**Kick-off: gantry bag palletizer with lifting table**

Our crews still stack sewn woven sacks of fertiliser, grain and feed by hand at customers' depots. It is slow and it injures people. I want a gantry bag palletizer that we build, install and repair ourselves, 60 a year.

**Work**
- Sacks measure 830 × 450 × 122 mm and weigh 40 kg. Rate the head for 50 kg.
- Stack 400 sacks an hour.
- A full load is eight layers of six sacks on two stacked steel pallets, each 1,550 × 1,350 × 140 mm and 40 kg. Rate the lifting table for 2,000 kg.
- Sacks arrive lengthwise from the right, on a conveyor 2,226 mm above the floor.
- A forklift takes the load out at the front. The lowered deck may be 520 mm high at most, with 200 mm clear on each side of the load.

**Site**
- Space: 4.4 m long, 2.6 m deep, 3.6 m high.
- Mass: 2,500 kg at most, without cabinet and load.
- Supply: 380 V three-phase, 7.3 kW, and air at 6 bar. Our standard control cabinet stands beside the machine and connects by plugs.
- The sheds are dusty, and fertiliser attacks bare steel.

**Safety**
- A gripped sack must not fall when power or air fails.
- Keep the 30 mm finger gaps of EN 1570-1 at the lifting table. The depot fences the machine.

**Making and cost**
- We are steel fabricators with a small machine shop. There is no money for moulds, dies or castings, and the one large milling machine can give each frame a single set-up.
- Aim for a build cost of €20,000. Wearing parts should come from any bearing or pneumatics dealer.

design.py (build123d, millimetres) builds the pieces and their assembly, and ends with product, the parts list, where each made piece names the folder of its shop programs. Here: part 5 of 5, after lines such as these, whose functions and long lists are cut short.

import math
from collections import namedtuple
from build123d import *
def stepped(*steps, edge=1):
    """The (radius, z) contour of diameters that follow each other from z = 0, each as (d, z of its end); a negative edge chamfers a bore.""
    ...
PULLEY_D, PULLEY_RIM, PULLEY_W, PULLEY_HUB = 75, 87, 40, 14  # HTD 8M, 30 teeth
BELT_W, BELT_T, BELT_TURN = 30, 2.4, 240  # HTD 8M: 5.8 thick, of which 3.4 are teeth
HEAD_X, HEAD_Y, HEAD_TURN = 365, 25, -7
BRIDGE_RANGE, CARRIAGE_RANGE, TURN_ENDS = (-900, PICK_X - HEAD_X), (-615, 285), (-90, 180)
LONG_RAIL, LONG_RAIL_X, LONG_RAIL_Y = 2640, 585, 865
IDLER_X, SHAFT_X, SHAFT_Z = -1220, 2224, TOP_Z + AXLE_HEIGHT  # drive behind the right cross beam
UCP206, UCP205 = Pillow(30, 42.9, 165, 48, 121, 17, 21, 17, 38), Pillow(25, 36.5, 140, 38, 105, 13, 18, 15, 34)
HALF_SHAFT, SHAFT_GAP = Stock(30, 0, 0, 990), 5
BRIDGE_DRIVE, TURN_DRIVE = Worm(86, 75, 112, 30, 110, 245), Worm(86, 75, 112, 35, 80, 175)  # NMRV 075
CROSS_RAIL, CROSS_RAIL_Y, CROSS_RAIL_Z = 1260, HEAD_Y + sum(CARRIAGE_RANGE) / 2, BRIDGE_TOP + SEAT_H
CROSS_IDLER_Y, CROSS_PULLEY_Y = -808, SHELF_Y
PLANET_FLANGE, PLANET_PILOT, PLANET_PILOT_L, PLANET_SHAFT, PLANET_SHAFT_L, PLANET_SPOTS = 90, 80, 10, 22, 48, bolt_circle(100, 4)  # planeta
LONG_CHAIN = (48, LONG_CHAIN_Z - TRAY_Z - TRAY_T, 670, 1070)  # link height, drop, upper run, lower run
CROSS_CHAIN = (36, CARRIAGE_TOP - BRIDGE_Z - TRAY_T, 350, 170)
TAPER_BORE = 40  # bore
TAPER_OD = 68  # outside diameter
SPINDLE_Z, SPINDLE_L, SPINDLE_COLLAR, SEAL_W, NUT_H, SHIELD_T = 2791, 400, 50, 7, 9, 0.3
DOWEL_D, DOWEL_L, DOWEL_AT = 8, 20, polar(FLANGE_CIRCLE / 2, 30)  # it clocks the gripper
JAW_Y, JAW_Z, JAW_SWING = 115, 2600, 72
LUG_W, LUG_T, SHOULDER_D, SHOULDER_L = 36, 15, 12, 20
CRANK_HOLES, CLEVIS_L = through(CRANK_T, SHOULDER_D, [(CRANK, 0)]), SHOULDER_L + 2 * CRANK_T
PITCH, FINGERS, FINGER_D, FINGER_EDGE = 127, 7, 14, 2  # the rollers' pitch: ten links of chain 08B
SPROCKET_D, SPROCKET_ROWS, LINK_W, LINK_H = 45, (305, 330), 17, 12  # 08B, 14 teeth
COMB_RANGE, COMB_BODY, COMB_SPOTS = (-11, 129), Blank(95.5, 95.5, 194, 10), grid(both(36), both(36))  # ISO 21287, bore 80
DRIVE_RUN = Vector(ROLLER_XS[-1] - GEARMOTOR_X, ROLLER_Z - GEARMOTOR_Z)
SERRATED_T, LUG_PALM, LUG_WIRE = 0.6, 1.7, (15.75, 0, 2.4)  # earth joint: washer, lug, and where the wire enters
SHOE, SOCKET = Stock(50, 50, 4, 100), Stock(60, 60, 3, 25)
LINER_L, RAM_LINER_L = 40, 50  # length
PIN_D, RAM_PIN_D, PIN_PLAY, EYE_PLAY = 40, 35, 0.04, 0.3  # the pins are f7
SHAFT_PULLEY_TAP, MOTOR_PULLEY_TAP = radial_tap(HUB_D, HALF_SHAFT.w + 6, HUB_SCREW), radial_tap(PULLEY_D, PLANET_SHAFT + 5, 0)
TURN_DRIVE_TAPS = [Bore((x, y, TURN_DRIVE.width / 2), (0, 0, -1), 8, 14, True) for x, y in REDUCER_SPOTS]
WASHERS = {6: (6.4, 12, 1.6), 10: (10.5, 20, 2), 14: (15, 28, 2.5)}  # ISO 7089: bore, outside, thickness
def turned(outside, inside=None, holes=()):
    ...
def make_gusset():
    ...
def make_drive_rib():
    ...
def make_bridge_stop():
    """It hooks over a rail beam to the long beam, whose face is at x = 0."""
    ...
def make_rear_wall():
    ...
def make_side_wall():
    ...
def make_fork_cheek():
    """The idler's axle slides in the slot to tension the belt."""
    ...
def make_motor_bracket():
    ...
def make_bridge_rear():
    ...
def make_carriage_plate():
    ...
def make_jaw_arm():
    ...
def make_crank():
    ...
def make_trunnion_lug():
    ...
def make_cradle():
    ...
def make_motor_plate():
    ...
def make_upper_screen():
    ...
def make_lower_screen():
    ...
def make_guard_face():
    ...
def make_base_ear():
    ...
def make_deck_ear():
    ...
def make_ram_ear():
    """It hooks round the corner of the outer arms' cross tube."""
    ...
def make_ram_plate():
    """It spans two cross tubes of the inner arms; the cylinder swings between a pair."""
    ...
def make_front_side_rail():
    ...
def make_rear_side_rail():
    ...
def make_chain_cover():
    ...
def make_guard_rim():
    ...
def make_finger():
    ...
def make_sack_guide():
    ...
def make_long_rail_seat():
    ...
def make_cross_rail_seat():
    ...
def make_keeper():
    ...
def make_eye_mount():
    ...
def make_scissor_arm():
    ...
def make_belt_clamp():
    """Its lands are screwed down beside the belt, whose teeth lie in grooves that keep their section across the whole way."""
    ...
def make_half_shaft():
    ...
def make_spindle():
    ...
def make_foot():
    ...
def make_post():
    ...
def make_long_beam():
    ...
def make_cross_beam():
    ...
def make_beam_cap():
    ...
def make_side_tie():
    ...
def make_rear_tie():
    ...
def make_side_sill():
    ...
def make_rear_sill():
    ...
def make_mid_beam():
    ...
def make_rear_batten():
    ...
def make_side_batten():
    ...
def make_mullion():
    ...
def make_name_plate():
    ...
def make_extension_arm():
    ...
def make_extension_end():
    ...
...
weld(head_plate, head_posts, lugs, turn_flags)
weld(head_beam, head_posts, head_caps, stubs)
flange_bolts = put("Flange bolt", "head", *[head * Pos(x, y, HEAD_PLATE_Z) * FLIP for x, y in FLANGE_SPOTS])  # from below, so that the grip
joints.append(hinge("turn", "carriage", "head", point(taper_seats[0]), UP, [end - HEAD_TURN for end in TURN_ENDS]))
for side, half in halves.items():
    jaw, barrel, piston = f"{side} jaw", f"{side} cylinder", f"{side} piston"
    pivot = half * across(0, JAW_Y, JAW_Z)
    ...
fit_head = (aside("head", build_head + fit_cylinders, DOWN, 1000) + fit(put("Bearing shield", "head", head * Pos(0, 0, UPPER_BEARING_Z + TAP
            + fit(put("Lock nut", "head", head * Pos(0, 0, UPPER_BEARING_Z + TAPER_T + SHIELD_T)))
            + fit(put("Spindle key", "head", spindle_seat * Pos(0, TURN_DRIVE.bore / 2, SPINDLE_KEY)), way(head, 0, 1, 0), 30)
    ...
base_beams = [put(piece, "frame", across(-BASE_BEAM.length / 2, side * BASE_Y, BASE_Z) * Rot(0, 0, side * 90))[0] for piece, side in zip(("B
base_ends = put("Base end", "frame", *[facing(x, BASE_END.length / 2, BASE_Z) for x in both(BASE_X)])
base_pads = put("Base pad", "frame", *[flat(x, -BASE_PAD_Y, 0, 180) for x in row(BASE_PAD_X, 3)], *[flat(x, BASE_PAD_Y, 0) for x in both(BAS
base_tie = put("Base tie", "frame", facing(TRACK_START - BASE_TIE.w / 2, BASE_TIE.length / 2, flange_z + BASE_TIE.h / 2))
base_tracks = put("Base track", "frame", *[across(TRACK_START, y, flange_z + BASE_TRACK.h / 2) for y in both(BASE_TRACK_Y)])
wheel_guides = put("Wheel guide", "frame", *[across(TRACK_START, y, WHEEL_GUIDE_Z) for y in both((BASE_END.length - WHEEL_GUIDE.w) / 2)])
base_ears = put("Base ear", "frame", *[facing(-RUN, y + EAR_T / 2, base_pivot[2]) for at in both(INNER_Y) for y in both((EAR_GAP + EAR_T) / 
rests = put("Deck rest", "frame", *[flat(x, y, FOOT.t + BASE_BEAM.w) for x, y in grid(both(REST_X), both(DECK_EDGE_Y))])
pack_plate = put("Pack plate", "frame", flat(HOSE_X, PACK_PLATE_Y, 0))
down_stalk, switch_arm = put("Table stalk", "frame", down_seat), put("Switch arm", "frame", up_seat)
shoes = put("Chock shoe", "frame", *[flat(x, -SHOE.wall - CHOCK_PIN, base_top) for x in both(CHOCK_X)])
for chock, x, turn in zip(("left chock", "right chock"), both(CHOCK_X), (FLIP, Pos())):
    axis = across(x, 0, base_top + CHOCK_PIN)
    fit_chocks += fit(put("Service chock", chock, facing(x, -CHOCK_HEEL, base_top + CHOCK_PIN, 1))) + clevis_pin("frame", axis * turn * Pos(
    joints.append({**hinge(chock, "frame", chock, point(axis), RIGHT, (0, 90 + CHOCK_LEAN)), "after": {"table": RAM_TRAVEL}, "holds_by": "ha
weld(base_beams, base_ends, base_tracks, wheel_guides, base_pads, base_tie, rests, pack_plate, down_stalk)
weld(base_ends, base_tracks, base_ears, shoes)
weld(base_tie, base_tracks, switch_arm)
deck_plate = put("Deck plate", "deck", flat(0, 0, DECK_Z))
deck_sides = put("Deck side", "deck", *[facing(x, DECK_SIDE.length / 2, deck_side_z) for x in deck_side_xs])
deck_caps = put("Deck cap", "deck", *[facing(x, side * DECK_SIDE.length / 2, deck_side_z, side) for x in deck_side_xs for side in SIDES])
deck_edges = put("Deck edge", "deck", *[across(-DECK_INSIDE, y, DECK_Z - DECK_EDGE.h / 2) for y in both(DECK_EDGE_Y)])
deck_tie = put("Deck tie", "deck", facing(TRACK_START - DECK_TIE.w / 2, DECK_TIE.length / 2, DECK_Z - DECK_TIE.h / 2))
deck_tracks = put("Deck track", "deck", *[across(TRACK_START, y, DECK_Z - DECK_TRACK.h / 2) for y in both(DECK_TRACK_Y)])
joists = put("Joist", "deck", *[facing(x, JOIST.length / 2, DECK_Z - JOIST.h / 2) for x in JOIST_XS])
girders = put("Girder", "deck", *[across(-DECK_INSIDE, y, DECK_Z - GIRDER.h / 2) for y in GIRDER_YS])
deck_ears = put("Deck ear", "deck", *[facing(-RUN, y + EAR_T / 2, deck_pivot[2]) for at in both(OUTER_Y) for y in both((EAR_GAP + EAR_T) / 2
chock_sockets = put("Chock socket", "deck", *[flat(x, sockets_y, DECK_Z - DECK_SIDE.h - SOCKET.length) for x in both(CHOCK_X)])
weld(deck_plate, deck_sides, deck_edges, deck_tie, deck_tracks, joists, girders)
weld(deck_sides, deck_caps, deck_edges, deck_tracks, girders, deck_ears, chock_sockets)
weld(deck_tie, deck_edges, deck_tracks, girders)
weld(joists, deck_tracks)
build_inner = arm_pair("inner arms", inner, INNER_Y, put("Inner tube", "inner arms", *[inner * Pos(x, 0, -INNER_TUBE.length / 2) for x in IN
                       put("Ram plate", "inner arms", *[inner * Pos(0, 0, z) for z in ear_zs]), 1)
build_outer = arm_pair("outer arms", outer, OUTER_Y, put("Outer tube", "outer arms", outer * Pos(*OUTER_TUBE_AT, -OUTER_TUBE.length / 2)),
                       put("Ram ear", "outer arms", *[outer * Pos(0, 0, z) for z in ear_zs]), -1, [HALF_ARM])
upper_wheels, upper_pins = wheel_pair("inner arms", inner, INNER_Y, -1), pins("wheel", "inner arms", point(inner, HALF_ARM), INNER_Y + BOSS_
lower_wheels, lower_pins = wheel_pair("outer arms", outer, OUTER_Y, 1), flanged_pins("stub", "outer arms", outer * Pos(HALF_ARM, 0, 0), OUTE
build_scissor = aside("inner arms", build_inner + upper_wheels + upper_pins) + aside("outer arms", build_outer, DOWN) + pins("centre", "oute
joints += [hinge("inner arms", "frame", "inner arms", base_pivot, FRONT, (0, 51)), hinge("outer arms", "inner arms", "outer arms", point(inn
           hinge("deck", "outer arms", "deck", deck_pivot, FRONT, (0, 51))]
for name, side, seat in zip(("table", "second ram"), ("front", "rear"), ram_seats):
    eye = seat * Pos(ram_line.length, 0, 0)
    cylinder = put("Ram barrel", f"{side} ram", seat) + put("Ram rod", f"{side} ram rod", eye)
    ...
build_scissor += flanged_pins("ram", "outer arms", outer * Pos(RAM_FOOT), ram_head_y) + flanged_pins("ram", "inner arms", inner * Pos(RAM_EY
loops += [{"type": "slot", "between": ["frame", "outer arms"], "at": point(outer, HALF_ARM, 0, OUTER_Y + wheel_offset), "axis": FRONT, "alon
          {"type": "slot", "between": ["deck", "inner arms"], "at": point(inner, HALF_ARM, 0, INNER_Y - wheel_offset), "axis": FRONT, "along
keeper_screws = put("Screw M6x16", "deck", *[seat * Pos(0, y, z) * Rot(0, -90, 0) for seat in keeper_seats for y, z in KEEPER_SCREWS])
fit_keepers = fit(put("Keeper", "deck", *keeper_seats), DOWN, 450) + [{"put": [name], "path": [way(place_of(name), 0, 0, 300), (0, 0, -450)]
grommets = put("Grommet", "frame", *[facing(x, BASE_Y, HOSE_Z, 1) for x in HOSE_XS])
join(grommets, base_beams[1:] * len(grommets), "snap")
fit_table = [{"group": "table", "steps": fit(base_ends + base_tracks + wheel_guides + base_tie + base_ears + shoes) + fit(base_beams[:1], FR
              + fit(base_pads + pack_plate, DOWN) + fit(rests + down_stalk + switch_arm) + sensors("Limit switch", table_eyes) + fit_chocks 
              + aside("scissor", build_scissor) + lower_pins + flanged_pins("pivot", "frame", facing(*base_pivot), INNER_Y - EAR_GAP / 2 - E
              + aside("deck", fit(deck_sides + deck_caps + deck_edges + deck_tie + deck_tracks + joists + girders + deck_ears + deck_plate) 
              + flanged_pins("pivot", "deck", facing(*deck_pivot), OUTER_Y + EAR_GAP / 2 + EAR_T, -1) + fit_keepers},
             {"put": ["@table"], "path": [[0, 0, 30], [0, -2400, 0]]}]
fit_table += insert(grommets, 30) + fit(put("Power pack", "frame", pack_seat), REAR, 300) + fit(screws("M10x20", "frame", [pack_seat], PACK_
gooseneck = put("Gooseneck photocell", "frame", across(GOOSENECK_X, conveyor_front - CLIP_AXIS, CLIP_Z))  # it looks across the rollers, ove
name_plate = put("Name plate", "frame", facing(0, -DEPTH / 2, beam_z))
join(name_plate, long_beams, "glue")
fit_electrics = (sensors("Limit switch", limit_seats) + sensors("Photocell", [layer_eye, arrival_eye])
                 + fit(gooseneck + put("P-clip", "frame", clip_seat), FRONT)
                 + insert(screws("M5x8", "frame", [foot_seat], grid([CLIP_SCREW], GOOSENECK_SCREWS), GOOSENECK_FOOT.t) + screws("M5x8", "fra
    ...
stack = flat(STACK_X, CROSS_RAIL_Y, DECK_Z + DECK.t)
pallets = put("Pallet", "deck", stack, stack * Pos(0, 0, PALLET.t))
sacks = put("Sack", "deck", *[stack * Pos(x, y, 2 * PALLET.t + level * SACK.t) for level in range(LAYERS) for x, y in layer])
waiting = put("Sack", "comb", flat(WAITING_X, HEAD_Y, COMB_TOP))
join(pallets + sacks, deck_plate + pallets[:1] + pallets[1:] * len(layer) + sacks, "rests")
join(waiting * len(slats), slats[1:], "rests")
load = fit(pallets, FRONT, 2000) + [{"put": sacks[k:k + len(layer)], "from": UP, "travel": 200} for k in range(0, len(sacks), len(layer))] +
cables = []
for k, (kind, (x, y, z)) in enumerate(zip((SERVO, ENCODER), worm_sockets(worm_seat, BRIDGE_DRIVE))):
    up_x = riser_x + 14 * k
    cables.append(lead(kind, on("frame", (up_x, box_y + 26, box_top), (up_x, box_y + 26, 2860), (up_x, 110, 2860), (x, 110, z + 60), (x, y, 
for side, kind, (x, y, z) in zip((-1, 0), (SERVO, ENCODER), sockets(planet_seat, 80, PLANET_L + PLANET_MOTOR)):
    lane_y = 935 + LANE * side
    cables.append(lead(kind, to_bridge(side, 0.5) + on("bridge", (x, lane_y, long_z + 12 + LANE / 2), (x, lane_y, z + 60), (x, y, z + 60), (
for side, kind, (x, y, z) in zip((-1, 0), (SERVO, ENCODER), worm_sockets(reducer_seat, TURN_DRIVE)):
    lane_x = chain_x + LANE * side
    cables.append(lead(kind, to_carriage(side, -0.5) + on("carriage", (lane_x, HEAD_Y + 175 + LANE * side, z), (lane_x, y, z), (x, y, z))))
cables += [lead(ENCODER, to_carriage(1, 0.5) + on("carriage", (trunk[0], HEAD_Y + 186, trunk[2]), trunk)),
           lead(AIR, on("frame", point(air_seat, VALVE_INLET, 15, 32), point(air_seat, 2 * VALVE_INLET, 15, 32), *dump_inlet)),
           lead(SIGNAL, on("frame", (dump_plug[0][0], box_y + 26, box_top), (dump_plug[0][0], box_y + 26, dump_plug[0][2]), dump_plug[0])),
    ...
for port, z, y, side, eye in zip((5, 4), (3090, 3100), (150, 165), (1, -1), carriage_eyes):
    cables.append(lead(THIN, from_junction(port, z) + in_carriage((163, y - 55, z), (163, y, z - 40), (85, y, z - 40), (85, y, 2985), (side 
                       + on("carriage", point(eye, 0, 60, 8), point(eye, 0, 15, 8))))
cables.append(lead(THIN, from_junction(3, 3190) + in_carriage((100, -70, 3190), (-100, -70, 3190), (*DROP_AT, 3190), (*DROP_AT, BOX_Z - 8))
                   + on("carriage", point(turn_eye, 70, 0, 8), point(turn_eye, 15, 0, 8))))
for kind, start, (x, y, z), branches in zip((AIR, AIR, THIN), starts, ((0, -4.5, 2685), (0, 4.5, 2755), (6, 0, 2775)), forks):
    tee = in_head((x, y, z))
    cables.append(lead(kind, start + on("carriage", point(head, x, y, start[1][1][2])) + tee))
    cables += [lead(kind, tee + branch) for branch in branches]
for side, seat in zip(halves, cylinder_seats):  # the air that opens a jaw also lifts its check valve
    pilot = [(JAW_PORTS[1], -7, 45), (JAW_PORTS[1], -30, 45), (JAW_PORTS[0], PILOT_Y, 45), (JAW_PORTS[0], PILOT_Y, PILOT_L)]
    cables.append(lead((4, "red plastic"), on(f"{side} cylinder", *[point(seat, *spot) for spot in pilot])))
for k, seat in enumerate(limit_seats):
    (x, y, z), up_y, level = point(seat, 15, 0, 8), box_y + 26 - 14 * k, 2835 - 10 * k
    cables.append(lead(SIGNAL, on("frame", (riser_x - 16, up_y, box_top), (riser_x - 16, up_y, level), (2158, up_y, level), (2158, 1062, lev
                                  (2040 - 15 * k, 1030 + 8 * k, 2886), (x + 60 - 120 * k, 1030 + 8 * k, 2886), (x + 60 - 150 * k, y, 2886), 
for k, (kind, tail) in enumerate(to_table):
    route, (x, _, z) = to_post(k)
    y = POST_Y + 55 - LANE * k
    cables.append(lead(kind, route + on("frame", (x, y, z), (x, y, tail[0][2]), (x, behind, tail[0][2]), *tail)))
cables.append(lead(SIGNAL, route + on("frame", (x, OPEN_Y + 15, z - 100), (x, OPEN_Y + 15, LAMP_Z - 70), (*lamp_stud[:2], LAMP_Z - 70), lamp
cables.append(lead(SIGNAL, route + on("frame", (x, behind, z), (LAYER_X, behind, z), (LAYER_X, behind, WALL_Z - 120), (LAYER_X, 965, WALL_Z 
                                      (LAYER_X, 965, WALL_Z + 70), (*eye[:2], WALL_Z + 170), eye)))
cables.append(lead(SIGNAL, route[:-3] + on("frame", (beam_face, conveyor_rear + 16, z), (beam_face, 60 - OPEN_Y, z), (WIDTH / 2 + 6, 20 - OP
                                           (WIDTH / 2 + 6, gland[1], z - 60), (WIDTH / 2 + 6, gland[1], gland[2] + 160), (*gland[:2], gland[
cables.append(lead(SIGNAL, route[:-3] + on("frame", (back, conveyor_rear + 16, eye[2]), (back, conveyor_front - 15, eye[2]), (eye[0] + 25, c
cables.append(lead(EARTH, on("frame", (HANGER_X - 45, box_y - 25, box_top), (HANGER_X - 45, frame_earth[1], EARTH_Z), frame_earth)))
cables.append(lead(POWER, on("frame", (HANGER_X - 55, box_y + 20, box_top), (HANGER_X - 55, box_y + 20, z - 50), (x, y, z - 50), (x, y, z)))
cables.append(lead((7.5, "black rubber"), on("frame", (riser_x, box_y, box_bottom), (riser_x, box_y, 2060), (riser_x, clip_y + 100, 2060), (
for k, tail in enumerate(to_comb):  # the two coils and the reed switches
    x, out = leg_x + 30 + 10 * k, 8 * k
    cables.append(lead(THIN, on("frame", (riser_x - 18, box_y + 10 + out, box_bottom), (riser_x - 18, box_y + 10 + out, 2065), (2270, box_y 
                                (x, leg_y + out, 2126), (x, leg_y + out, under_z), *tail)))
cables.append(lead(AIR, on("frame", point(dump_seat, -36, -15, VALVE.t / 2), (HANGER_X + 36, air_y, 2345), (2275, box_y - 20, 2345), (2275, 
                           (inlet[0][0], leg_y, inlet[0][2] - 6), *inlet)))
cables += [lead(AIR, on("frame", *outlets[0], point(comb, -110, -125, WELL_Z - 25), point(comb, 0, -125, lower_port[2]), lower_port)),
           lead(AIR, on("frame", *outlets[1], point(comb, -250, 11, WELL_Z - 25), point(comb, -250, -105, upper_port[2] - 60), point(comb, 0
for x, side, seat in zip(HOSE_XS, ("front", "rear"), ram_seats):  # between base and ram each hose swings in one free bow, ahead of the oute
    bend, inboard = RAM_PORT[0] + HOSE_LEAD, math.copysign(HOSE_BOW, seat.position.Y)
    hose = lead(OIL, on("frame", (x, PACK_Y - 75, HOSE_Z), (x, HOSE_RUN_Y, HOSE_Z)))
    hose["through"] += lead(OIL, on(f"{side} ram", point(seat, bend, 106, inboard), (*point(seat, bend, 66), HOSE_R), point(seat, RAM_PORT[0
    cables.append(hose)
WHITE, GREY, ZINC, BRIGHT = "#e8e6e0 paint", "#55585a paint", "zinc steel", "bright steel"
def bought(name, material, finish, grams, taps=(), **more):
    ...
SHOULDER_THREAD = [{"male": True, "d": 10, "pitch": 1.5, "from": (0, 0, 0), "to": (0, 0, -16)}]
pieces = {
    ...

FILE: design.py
    "P-clip": bought("rubber-lined cable clip for 8 mm, M5", "steel", ZINC, 6),
    "Bush": bought("wrapped composite bush 40 x 44 x 40", "mild steel strip with sintered bronze and PTFE lining", "tin-plated steel", 79),
    "Ram bush": bought("wrapped composite bush 35 x 39 x 50", "mild steel strip with sintered bronze and PTFE lining", "tin-plated steel", 87),
    "Signal lamp": bought("signal tower 24 V 5 W on a pole with M12 stud", "PC", "green plastic", 450, threads=[{"male": True, "d": 12, "pitch": 1.75, "from": (0, 0, 0), "to": (0, 0, -20)}]),
    "Tube plug": bought("ribbed end plug for round tube 28 x 1-2.5", "LDPE", "grey plastic", 3),
    "Grommet": bought("snap-in rubber grommet for a 25 mm hole in a 5 mm wall, bore 19", "rubber", "black rubber", 4, flexible=True),
    "Cable bush": bought("push-in rubber cable bush for a 24 mm hole, bore 20", "rubber", "black rubber", 3, flexible=True),
    "Lamp nut": {"bought": "ISO4032 M12"},
    "Key": bought("parallel key DIN 6885 A 8 x 7 x 45", "steel", BRIGHT, 19),
    "Motor key": bought("parallel key DIN 6885 A 6 x 6 x 28", "steel", BRIGHT, 7.5),
    "Spindle key": bought("parallel key DIN 6885 A 10 x 8 x 56", "steel", BRIGHT, 34),
    "Dowel": {"bought": "ISO2338 8x20"},
    "Circlip 40": bought("shaft circlip DIN 471 40 x 1.75", "spring steel", "blackened steel", 6, flexible=True),
    "Shoulder screw": bought("shoulder screw ISO 7379 12 x 20, M10", "steel", "blackened steel", 34, threads=SHOULDER_THREAD),
    "Shoulder screw 40": bought("shoulder screw ISO 7379 12 x 40, M10", "steel", "blackened steel", 52, threads=SHOULDER_THREAD),
    "Shoulder screw 50": bought("shoulder screw ISO 7379 12 x 50, M10", "steel", "blackened steel", 61, threads=SHOULDER_THREAD),
    "Pin nut": {"bought": "ISO7040 M10"},
    "Nut M6": {"bought": "ISO7040 M6"},
    "Roller bolt": {"bought": "ISO4017 M8x20"},
    "Flange bolt": {"bought": "ISO4017 M10x25"},
    "Washer M6": {"bought": "ISO7089 M6"},
    "Washer M10": {"bought": "ISO7089 M10"},
    "Washer M14": {"bought": "ISO7089 M14"},
    "Set screw M6x6": {"bought": "ISO4026 M6x6"},
    "Set screw M6x12": {"bought": "ISO4026 M6x12"},
    "Screw M4x10": {"bought": "ISO4762 M4x10"},
    "Screw M4x20": {"bought": "ISO4762 M4x20"},
    "Screw M4x30": {"bought": "ISO4762 M4x30"},
    "Screw M5x8": {"bought": "ISO4762 M5x8"},
    "Screw M5x10": {"bought": "ISO4762 M5x10"},
    "Screw M5x16": {"bought": "ISO4762 M5x16"},
    "Screw M6x12": {"bought": "ISO4762 M6x12"},
    "Screw M6x16": {"bought": "ISO4762 M6x16"},
    "Screw M6x20": {"bought": "ISO4762 M6x20"},
    "Screw M6x30": {"bought": "ISO4762 M6x30"},
    "Screw M6x80": {"bought": "ISO4762 M6x80"},
    "Screw M8x20": {"bought": "ISO4762 M8x20"},
    "Screw M8x25": {"bought": "ISO4762 M8x25"},
    "Screw M8x30": {"bought": "ISO4762 M8x30"},
    "Screw M8x80": {"bought": "ISO4762 M8x80"},
    "Screw M10x20": {"bought": "ISO4762 M10x20"},
    "Screw M10x25": {"bought": "ISO4762 M10x25"},
    "Screw M10x30": {"bought": "ISO4762 M10x30"},
    "Screw M10x35": {"bought": "ISO4762 M10x35"},
    "Screw M12x35": {"bought": "ISO4762 M12x35"},
    "Screw M14x40": {"bought": "ISO4762 M14x40"},
    "Pallet": bought("steel pallet 1550 x 1350", "steel", "#3d2a2a paint", 40000, prop=True),
    "Sack": bought("filled woven sack, 40 kg", "fabric", "#e6dfe2 fabric", 40000, prop=True),
}

if __name__ == "__main__":
    solids = {}

    def copies(piece, shape):
        placed = [place * shape for place in places[piece]]
        solids.update({f"{piece}-{k + 1}": copy for k, copy in enumerate(placed)})
        return placed

    assembly = Compound(children=[
        *copies("Foot", make_foot()),  # Foot
        *copies("Post", make_post()),  # Post
        *copies("Long beam", make_long_beam()),  # Long beam
        *copies("Cross beam", make_cross_beam()),  # Cross beam
        *copies("Beam cap", make_beam_cap()),  # Beam cap
        *copies("Gusset", make_gusset()),  # Gusset
        *copies("Side tie", make_side_tie()),  # Side tie
        *copies("Rear tie", make_rear_tie()),  # Rear tie
        *copies("Side sill", make_side_sill()),  # Side sill
        *copies("Rear sill", make_rear_sill()),  # Rear sill
        *copies("Mid beam", make_mid_beam()),  # Mid beam
        *copies("Rear wall", make_rear_wall()),  # Rear wall
        *copies("Side wall", make_side_wall()),  # Side wall
        *copies("Rear batten", make_rear_batten()),  # Rear batten
        *copies("Side batten", make_side_batten()),  # Side batten
        *copies("Mullion", make_mullion()),  # Mullion
        *copies("Name plate", make_name_plate()),  # Name plate
        *copies("Extension arm", make_extension_arm()),  # Extension arm
        *copies("Extension end", make_extension_end()),  # Extension end
        *copies("Front rail beam", make_front_rail_beam()),  # Front rail beam
        *copies("Rear rail beam", make_rear_rail_beam()),  # Rear rail beam
        *copies("Rail beam cap", make_rail_beam_cap()),  # Rail beam cap
        *copies("Long rail seat", make_long_rail_seat()),  # Long rail seat
        *copies("Bridge stop", make_bridge_stop()),  # Bridge stop
        *copies("Strike pad", make_strike_pad()),  # Strike pad
        *copies("Bearer", make_bearer()),  # Bearer
        *copies("Drive plate", make_drive_plate()),  # Drive plate
        *copies("Drive rib", make_drive_rib()),  # Drive rib
        *copies("Drive shim", make_drive_shim()),  # Drive shim
        *copies("Half shaft", make_half_shaft()),  # Half shaft
        *copies("Fork cheek", make_fork_cheek()),  # Fork cheek
        *copies("Fork end", make_fork_end()),  # Fork end
        *copies("Idler axle", make_idler_axle()),  # Idler axle
        *copies("Belt clamp", make_belt_clamp()),  # Belt clamp
        *copies("Stalk", make_stalk()),  # Stalk
        *copies("Layer bar", make_layer_bar()),  # Layer bar
        *copies("Eye mount", make_eye_mount()),  # Eye mount
        *copies("Lamp bracket", make_lamp_bracket()),  # Lamp bracket
        *copies("Button pad", make_button_pad()),  # Button pad
        *copies("Hanger", make_hanger()),  # Hanger
        *copies("Conveyor bearer", make_conveyor_bearer()),  # Conveyor bearer
        *copies("Conveyor runner", make_conveyor_runner()),  # Conveyor runner
        *copies("Front side rail", make_front_side_rail()),  # Front side rail
        *copies("Rear side rail", make_rear_side_rail()),  # Rear side rail
        *copies("Chain cover", make_chain_cover()),  # Chain cover
        *copies("Upper screen", make_upper_screen()),  # Upper screen
        *copies("Lower screen", make_lower_screen()),  # Lower screen
        *copies("Screen end", make_screen_end()),  # Screen end
        *copies("End stop", make_end_stop()),  # End stop
        *copies("Guide post", make_guide_post()),  # Guide post
        *copies("Sack guide", make_sack_guide()),  # Sack guide
        *copies("Cradle leg", make_cradle_leg()),  # Cradle leg
        *copies("Cradle", make_cradle()),  # Cradle
        *copies("Pedestal", make_pedestal()),  # Pedestal
        *copies("Well side", make_well_side()),  # Well side
        *copies("Well floor", make_well_floor()),  # Well floor
        *copies("Motor plate", make_motor_plate()),  # Motor plate
        *copies("Guard face", make_guard_face()),  # Guard face
        *copies("Guard rim", make_guard_rim()),  # Guard rim
        *copies("Guard spacer", make_guard_spacer()),  # Guard spacer
        *copies("Comb bar", make_comb_bar()),  # Comb bar
        *copies("Comb foot", make_comb_foot()),  # Comb foot
        *copies("Comb upright", make_comb_upright()),  # Comb upright
        *copies("Comb slat", make_comb_slat()),  # Comb slat
        *copies("Yoke", make_yoke()),  # Yoke
        *copies("Guide rod", make_guide_rod()),  # Guide rod
        *copies("Bridge member", make_bridge_member()),  # Bridge member
        *copies("Cross rail seat", make_cross_rail_seat()),  # Cross rail seat
        *copies("Truck", make_truck()),  # Truck
        *copies("Bridge front", make_bridge_front()),  # Bridge front
        *copies("Bridge rear", make_bridge_rear()),  # Bridge rear
        *copies("Tongue", make_tongue()),  # Tongue
        *copies("Shelf", make_shelf()),  # Shelf
        *copies("Motor bracket", make_motor_bracket()),  # Motor bracket
        *copies("Rail stop", make_rail_stop()),  # Rail stop
        *copies("Absorber block", make_absorber_block()),  # Absorber block
        *copies("Carriage flag", make_limit_flag()),  # Carriage flag
        *copies("Chain arm", make_chain_arm()),  # Chain arm
        *copies("Long tray", make_long_tray()),  # Long tray
        *copies("Cross tray", make_cross_tray()),  # Cross tray
        *copies("Carriage plate", make_carriage_plate()),  # Carriage plate
        *copies("Box front", make_box_front()),  # Box front
        *copies("Box side", make_box_side()),  # Box side
        *copies("Box floor", make_box_floor()),  # Box floor
        *copies("Riser", make_riser()),  # Riser
        *copies("Reducer plate", make_reducer_plate()),  # Reducer plate
        *copies("Drop tube", make_drop_tube()),  # Drop tube
        *copies("Cartridge", make_cartridge()),  # Cartridge
        *copies("Spindle", make_spindle()),  # Spindle
        *copies("Head flange", make_head_flange()),  # Head flange
        *copies("Head plate", make_head_plate()),  # Head plate
        *copies("Turn flag", make_limit_flag()),  # Turn flag
        *copies("Head post", make_head_post()),  # Head post
        *copies("Head beam", make_head_beam()),  # Head beam
        *copies("Head cap", make_head_cap()),  # Head cap
        *copies("Stub", make_stub()),  # Stub
        *copies("Trunnion lug", make_trunnion_lug()),  # Trunnion lug
        *copies("Jaw shaft", make_jaw_shaft()),  # Jaw shaft
        *copies("Jaw arm", make_jaw_arm()),  # Jaw arm
        *copies("Crank", make_crank()),  # Crank
        *copies("Finger bar", make_finger_bar()),  # Finger bar
        *copies("Finger", make_finger()),  # Finger
        *copies("Base front", make_base_front()),  # Base front
        *copies("Base rear", make_base_rear()),  # Base rear
        *copies("Base end", make_base_end()),  # Base end
        *copies("Keeper", make_keeper()),  # Keeper
        *copies("Base pad", make_base_pad()),  # Base pad
        *copies("Base tie", make_base_tie()),  # Base tie
        *copies("Base track", make_base_track()),  # Base track
        *copies("Wheel guide", make_wheel_guide()),  # Wheel guide
        *copies("Base ear", make_base_ear()),  # Base ear
        *copies("Deck rest", make_deck_rest()),  # Deck rest
        *copies("Pack plate", make_pack_plate()),  # Pack plate
        *copies("Switch arm", make_switch_arm()),  # Switch arm
        *copies("Service chock", make_service_chock()),  # Service chock
        *copies("Chock shoe", make_chock_shoe()),  # Chock shoe
        *copies("Chock socket", make_chock_socket()),  # Chock socket
        *copies("Scissor arm", make_scissor_arm()),  # Scissor arm
        *copies("Inner tube", make_inner_tube()),  # Inner tube
        *copies("Outer tube", make_outer_tube()),  # Outer tube
        *copies("Ram plate", make_ram_plate()),  # Ram plate
        *copies("Ram ear", make_ram_ear()),  # Ram ear
        *copies("Boss", make_boss()),  # Boss
        *copies("Wheel boss", make_wheel_boss()),  # Wheel boss
        *copies("Wheel", make_wheel()),  # Wheel
        *copies("Pivot pin", make_pivot_pin()),  # Pivot pin
        *copies("Centre pin", make_centre_pin()),  # Centre pin
        *copies("Wheel pin", make_wheel_pin()),  # Wheel pin
        *copies("Stub pin", make_stub_pin()),  # Stub pin
        *copies("Ram pin", make_ram_pin()),  # Ram pin
        *copies("Deck plate", make_deck_plate()),  # Deck plate
        *copies("Deck side", make_deck_side()),  # Deck side
        *copies("Deck cap", make_deck_cap()),  # Deck cap
        *copies("Deck edge", make_deck_edge()),  # Deck edge
        *copies("Deck tie", make_deck_tie()),  # Deck tie
        *copies("Deck track", make_deck_track()),  # Deck track
        *copies("Joist", make_joist()),  # Joist
        *copies("Girder", make_girder()),  # Girder
        *copies("Deck ear", make_deck_ear()),  # Deck ear
        *copies("Table stalk", make_stalk()),  # Table stalk
        *copies("Long rail", profile_rail(LONG_RAIL)),  # Long rail
        *copies("Long rail block", make_block()),  # Long rail block
        *copies("Cross rail", profile_rail(CROSS_RAIL)),  # Cross rail
        *copies("Cross rail block", make_block()),  # Cross rail block
        *copies("Shock absorber", make_absorber()),  # Shock absorber
        *copies("Absorber plunger", make_absorber_plunger()),  # Absorber plunger
        *copies("Absorber nut", make_absorber_nut()),  # Absorber nut
        *copies("Bridge drive", make_bridge_drive()),  # Bridge drive
        *copies("Bridge drive wheel", worm_wheel(BRIDGE_DRIVE)),  # Bridge drive wheel
        *copies("Carriage drive", make_carriage_drive()),  # Carriage drive
        *copies("Carriage drive shaft", make_carriage_drive_shaft()),  # Carriage drive shaft
        *copies("Turn drive", worm_case(TURN_DRIVE, TURN_DRIVE_TAPS)),  # Turn drive
        *copies("Turn drive wheel", worm_wheel(TURN_DRIVE)),  # Turn drive wheel
        *copies("Shaft pillow block", pillow_housing(UCP206)),  # Shaft pillow block
        *copies("Shaft bearing ring", pillow_ring(UCP206)),  # Shaft bearing ring
        *copies("Jaw pillow block", pillow_housing(UCP205)),  # Jaw pillow block
        *copies("Jaw bearing ring", pillow_ring(UCP205)),  # Jaw bearing ring
        *copies("Shaft pulley", pulley(HALF_SHAFT.w, PULLEY_HUB, SHAFT_PULLEY_TAP)),  # Shaft pulley
        *copies("Motor pulley", pulley(PLANET_SHAFT, 0, MOTOR_PULLEY_TAP)),  # Motor pulley
        *copies("Idler", make_idler()),  # Idler

        *copies("Idler bearing", make_idler_bearing()),  # Idler bearing
        *copies("Long belt", loop(SHAFT_X - IDLER_X, PULLEY_D, BELT_T, BELT_W)),  # Long belt
        *copies("Cross belt", loop(CROSS_PULLEY_Y - CROSS_IDLER_Y, PULLEY_D, BELT_T, BELT_W)),  # Cross belt
        *copies("Taper cup", make_taper_outer_ring()),  # Taper cup
        *copies("Taper cone", make_taper_inner_ring()),  # Taper cone
        *copies("Shaft seal", make_shaft_seal()),  # Shaft seal
        *copies("Bearing shield", washer(TAPER_BORE, TAPER_OD - 2, SHIELD_T)),  # Bearing shield
        *copies("Lock nut", make_lock_nut()),  # Lock nut
        *copies("Jaw cylinder", make_jaw_cylinder()),  # Jaw cylinder
        *copies("Jaw piston", make_jaw_piston()),  # Jaw piston
        *copies("Comb cylinder", make_comb_cylinder()),  # Comb cylinder
        *copies("Comb piston", make_comb_piston()),  # Comb piston
        *copies("Ball bush", make_ball_bush()),  # Ball bush
        *copies("Roller", make_roller()),  # Roller
        *copies("Roller axle", make_roller_axle()),  # Roller axle
        *copies("Roller chain", loop(PITCH, SPROCKET_D, LINK_H, LINK_W)),  # Roller chain
        *copies("Drive chain", loop(DRIVE_RUN.length, SPROCKET_D, LINK_H, LINK_W)),  # Drive chain
        *copies("Sprocket", make_sprocket()),  # Sprocket
        *copies("Gearmotor", make_gearmotor()),  # Gearmotor
        *copies("Gearmotor shaft", make_gearmotor_shaft()),  # Gearmotor shaft
        *copies("Ram barrel", make_ram_barrel()),  # Ram barrel
        *copies("Ram rod", make_ram_rod()),  # Ram rod
        *copies("Power pack", make_power_pack()),  # Power pack
        *copies("Long cable chain", energy_chain(*LONG_CHAIN)),  # Long cable chain
        *copies("Cross cable chain", energy_chain(*CROSS_CHAIN)),  # Cross cable chain
        *copies("Limit switch", make_sensor()),  # Limit switch
        *copies("Carriage switch", make_sensor()),  # Carriage switch
        *copies("Photocell", make_sensor()),  # Photocell
        *copies("Gooseneck photocell", make_gooseneck_photocell()),  # Gooseneck photocell
        *copies("Air valve", make_valve()),  # Air valve
        *copies("Non-return valve", make_non_return_valve()),  # Non-return valve
        *copies("Dump valve", make_dump_valve()),  # Dump valve
        *copies("Junction box", make_junction_box()),  # Junction box
        *copies("Terminal box", make_terminal_box()),  # Terminal box
        *copies("Air set", make_air_set()),  # Air set
        *copies("Stop base", make_stop_base()),  # Stop base
        *copies("Stop lid", make_stop_lid()),  # Stop lid
        *copies("Stop button", make_stop_button()),  # Stop button
        *copies("Earth lug", make_earth_lug()),  # Earth lug
        *copies("Serrated washer", washer(5.3, 10, SERRATED_T)),  # Serrated washer
        *copies("P-clip", make_p_clip()),  # P-clip
        *copies("Bush", liner_bush(PIN_D, LINER_L)),  # Bush
        *copies("Ram bush", liner_bush(RAM_PIN_D, RAM_LINER_L)),  # Ram bush
        *copies("Signal lamp", make_signal_lamp()),  # Signal lamp
        *copies("Tube plug", make_tube_plug()),  # Tube plug
        *copies("Grommet", make_grommet()),  # Grommet
        *copies("Cable bush", make_cable_bush()),  # Cable bush
        *copies("Lamp nut", make_lamp_nut()),  # Lamp nut
        *copies("Key", parallel_key(HALF_SHAFT.w)),  # Key
        *copies("Motor key", parallel_key(PLANET_SHAFT)),  # Motor key
        *copies("Spindle key", parallel_key(TURN_DRIVE.bore)),  # Spindle key
        *copies("Dowel", turned(stepped((DOWEL_D, DOWEL_L), edge=0.8))),  # Dowel
        *copies("Circlip 40", circlip(PIN_D)),  # Circlip 40
        *copies("Shoulder screw", shoulder_screw(SHOULDER_L)),  # Shoulder screw
        *copies("Shoulder screw 40", shoulder_screw(CLEVIS_L)),  # Shoulder screw 40
        *copies("Shoulder screw 50", shoulder_screw(SHOE.w)),  # Shoulder screw 50
        *copies("Pin nut", nylon_insert_nut(10)),  # Pin nut
        *copies("Nut M6", nylon_insert_nut(6)),  # Nut M6
        *copies("Roller bolt", hexagon_bolt(8, 20)),  # Roller bolt
        *copies("Flange bolt", hexagon_bolt(10, 25)),  # Flange bolt
        *copies("Washer M6", washer(*WASHERS[6])),  # Washer M6
        *copies("Washer M10", washer(*WASHERS[10])),  # Washer M10
        *copies("Washer M14", washer(*WASHERS[14])),  # Washer M14
        *copies("Set screw M6x6", set_screw(6)),  # Set screw M6x6
        *copies("Set screw M6x12", set_screw(12)),  # Set screw M6x12
        *copies("Screw M4x10", cap_screw(4, 10)),  # Screw M4x10
        *copies("Screw M4x20", cap_screw(4, 20)),  # Screw M4x20
        *copies("Screw M4x30", cap_screw(4, 30)),  # Screw M4x30
        *copies("Screw M5x8", cap_screw(5, 8)),  # Screw M5x8
        *copies("Screw M5x10", cap_screw(5, 10)),  # Screw M5x10
        *copies("Screw M5x16", cap_screw(5, 16)),  # Screw M5x16
        *copies("Screw M6x12", cap_screw(6, 12)),  # Screw M6x12
        *copies("Screw M6x16", cap_screw(6, 16)),  # Screw M6x16
        *copies("Screw M6x20", cap_screw(6, 20)),  # Screw M6x20
        *copies("Screw M6x30", cap_screw(6, 30)),  # Screw M6x30
        *copies("Screw M6x80", cap_screw(6, 80)),  # Screw M6x80
        *copies("Screw M8x20", cap_screw(8, 20)),  # Screw M8x20
        *copies("Screw M8x25", cap_screw(8, 25)),  # Screw M8x25
        *copies("Screw M8x30", cap_screw(8, 30)),  # Screw M8x30
        *copies("Screw M8x80", cap_screw(8, 80)),  # Screw M8x80
        *copies("Screw M10x20", cap_screw(10, 20)),  # Screw M10x20
        *copies("Screw M10x25", cap_screw(10, 25)),  # Screw M10x25
        *copies("Screw M10x30", cap_screw(10, 30)),  # Screw M10x30
        *copies("Screw M10x35", cap_screw(10, 35)),  # Screw M10x35
        *copies("Screw M12x35", cap_screw(12, 35)),  # Screw M12x35
        *copies("Screw M14x40", cap_screw(14, 40)),  # Screw M14x40
        *copies("Pallet", make_pallet()),  # Pallet
        *copies("Sack", make_sack()),  # Sack
    ])

    boxes = {name: solids[name].bounding_box() for seam in seams for name in seam}

    def meet(one, other):
        a, b = boxes[one], boxes[other]
        return all(low < high + 0.5 for low, high in zip((*a.min, *b.min), (*b.max, *a.max)))

    product = {
        "name": "Gantry bag palletizer with scissor lift",
        "yearly": 60,
        "pieces": pieces,
        "bodies": bodies,
        "joins": [[one, other, "weld"] for one, other in seams if meet(one, other)] + joins,
        "joints": joints,
        "loops": loops,
        "couples": couples,
        "drives": [
            {"joint": "bridge", "by": ["Bridge drive-1", "Bridge drive wheel-1"], "rated": 1000, "peak": 3000, "speed": 1200, "brake": True},  # 4.8 N m x 10 x 0.8 on a radius of 38
            {"joint": "carriage", "by": ["Carriage drive-1", "Carriage drive shaft-1"], "rated": 590, "peak": 1750, "speed": 800, "brake": True},  # 2.4 N m x 10 x 0.94
            {"joint": "turn", "by": ["Turn drive-1", "Turn drive wheel-1"], "rated": 90, "peak": 270, "speed": 180, "brake": True},  # 2.4 N m x 60 x 0.63; head and sack, 5.5 kg m2, are 10 rotors
            *drives,
            {"joint": "comb", "by": ["Comb cylinder-1", "Comb piston-1"], "rated": 2100, "peak": 3000, "speed": 300},  # vented, it sinks on its flow control
            {"joint": "conveyor", "by": ["Gearmotor-1", "Gearmotor shaft-1"], "rated": 10, "peak": 20, "speed": 840},
            {"joint": "table", "by": ["Ram barrel-1", "Ram rod-1"], "rated": 140000, "peak": 160000, "speed": 20, "brake": True},
        ],
        "tools": [{"on": "Head beam-1", "at": (HEAD_X, HEAD_Y, 2400), "payload_kg": 50}, {"on": "Deck plate-1", "at": point(stack), "payload_kg": 2000}],
        "carries": [{"on": ["Deck plate-1"], "newtons": 20000}],
        "cables": cables,
        "order": weld_frame + weld_conveyor + fit_table + fit_comb + fit_rollers + fit_bridge + fit_bridge_drive + fit_carriage + fit_head + fit_electrics + load,
        "show": [
            {"move": {"table": 90, "front jaw": JAW_SWING, "rear jaw": JAW_SWING}, "seconds": 1.2},
            {"move": {"bridge": -840, "carriage": -400, "turn": 180 - HEAD_TURN}, "seconds": 1.5},
            {"move": {"front jaw": 0, "rear jaw": 0}, "seconds": 0.4},
            {"move": {"table": 60, "bridge": 0, "carriage": 0, "turn": -HEAD_TURN, "conveyor": 720}, "seconds": 1.2},
            {"move": {"bridge": BRIDGE_RANGE[1]}, "seconds": 1.2},
            {"move": {"comb": COMB_RANGE[1]}, "seconds": 0.4},
            {"move": {"front jaw": JAW_SWING, "rear jaw": JAW_SWING}, "seconds": 0.4},
        ],
        "stands": False,
        "mounted": feet + base_pads,
        "spec": {"grams": 2180000, "volts": 380, "watts": 7300},  # the mass is an estimate, without cabinet and load
    }
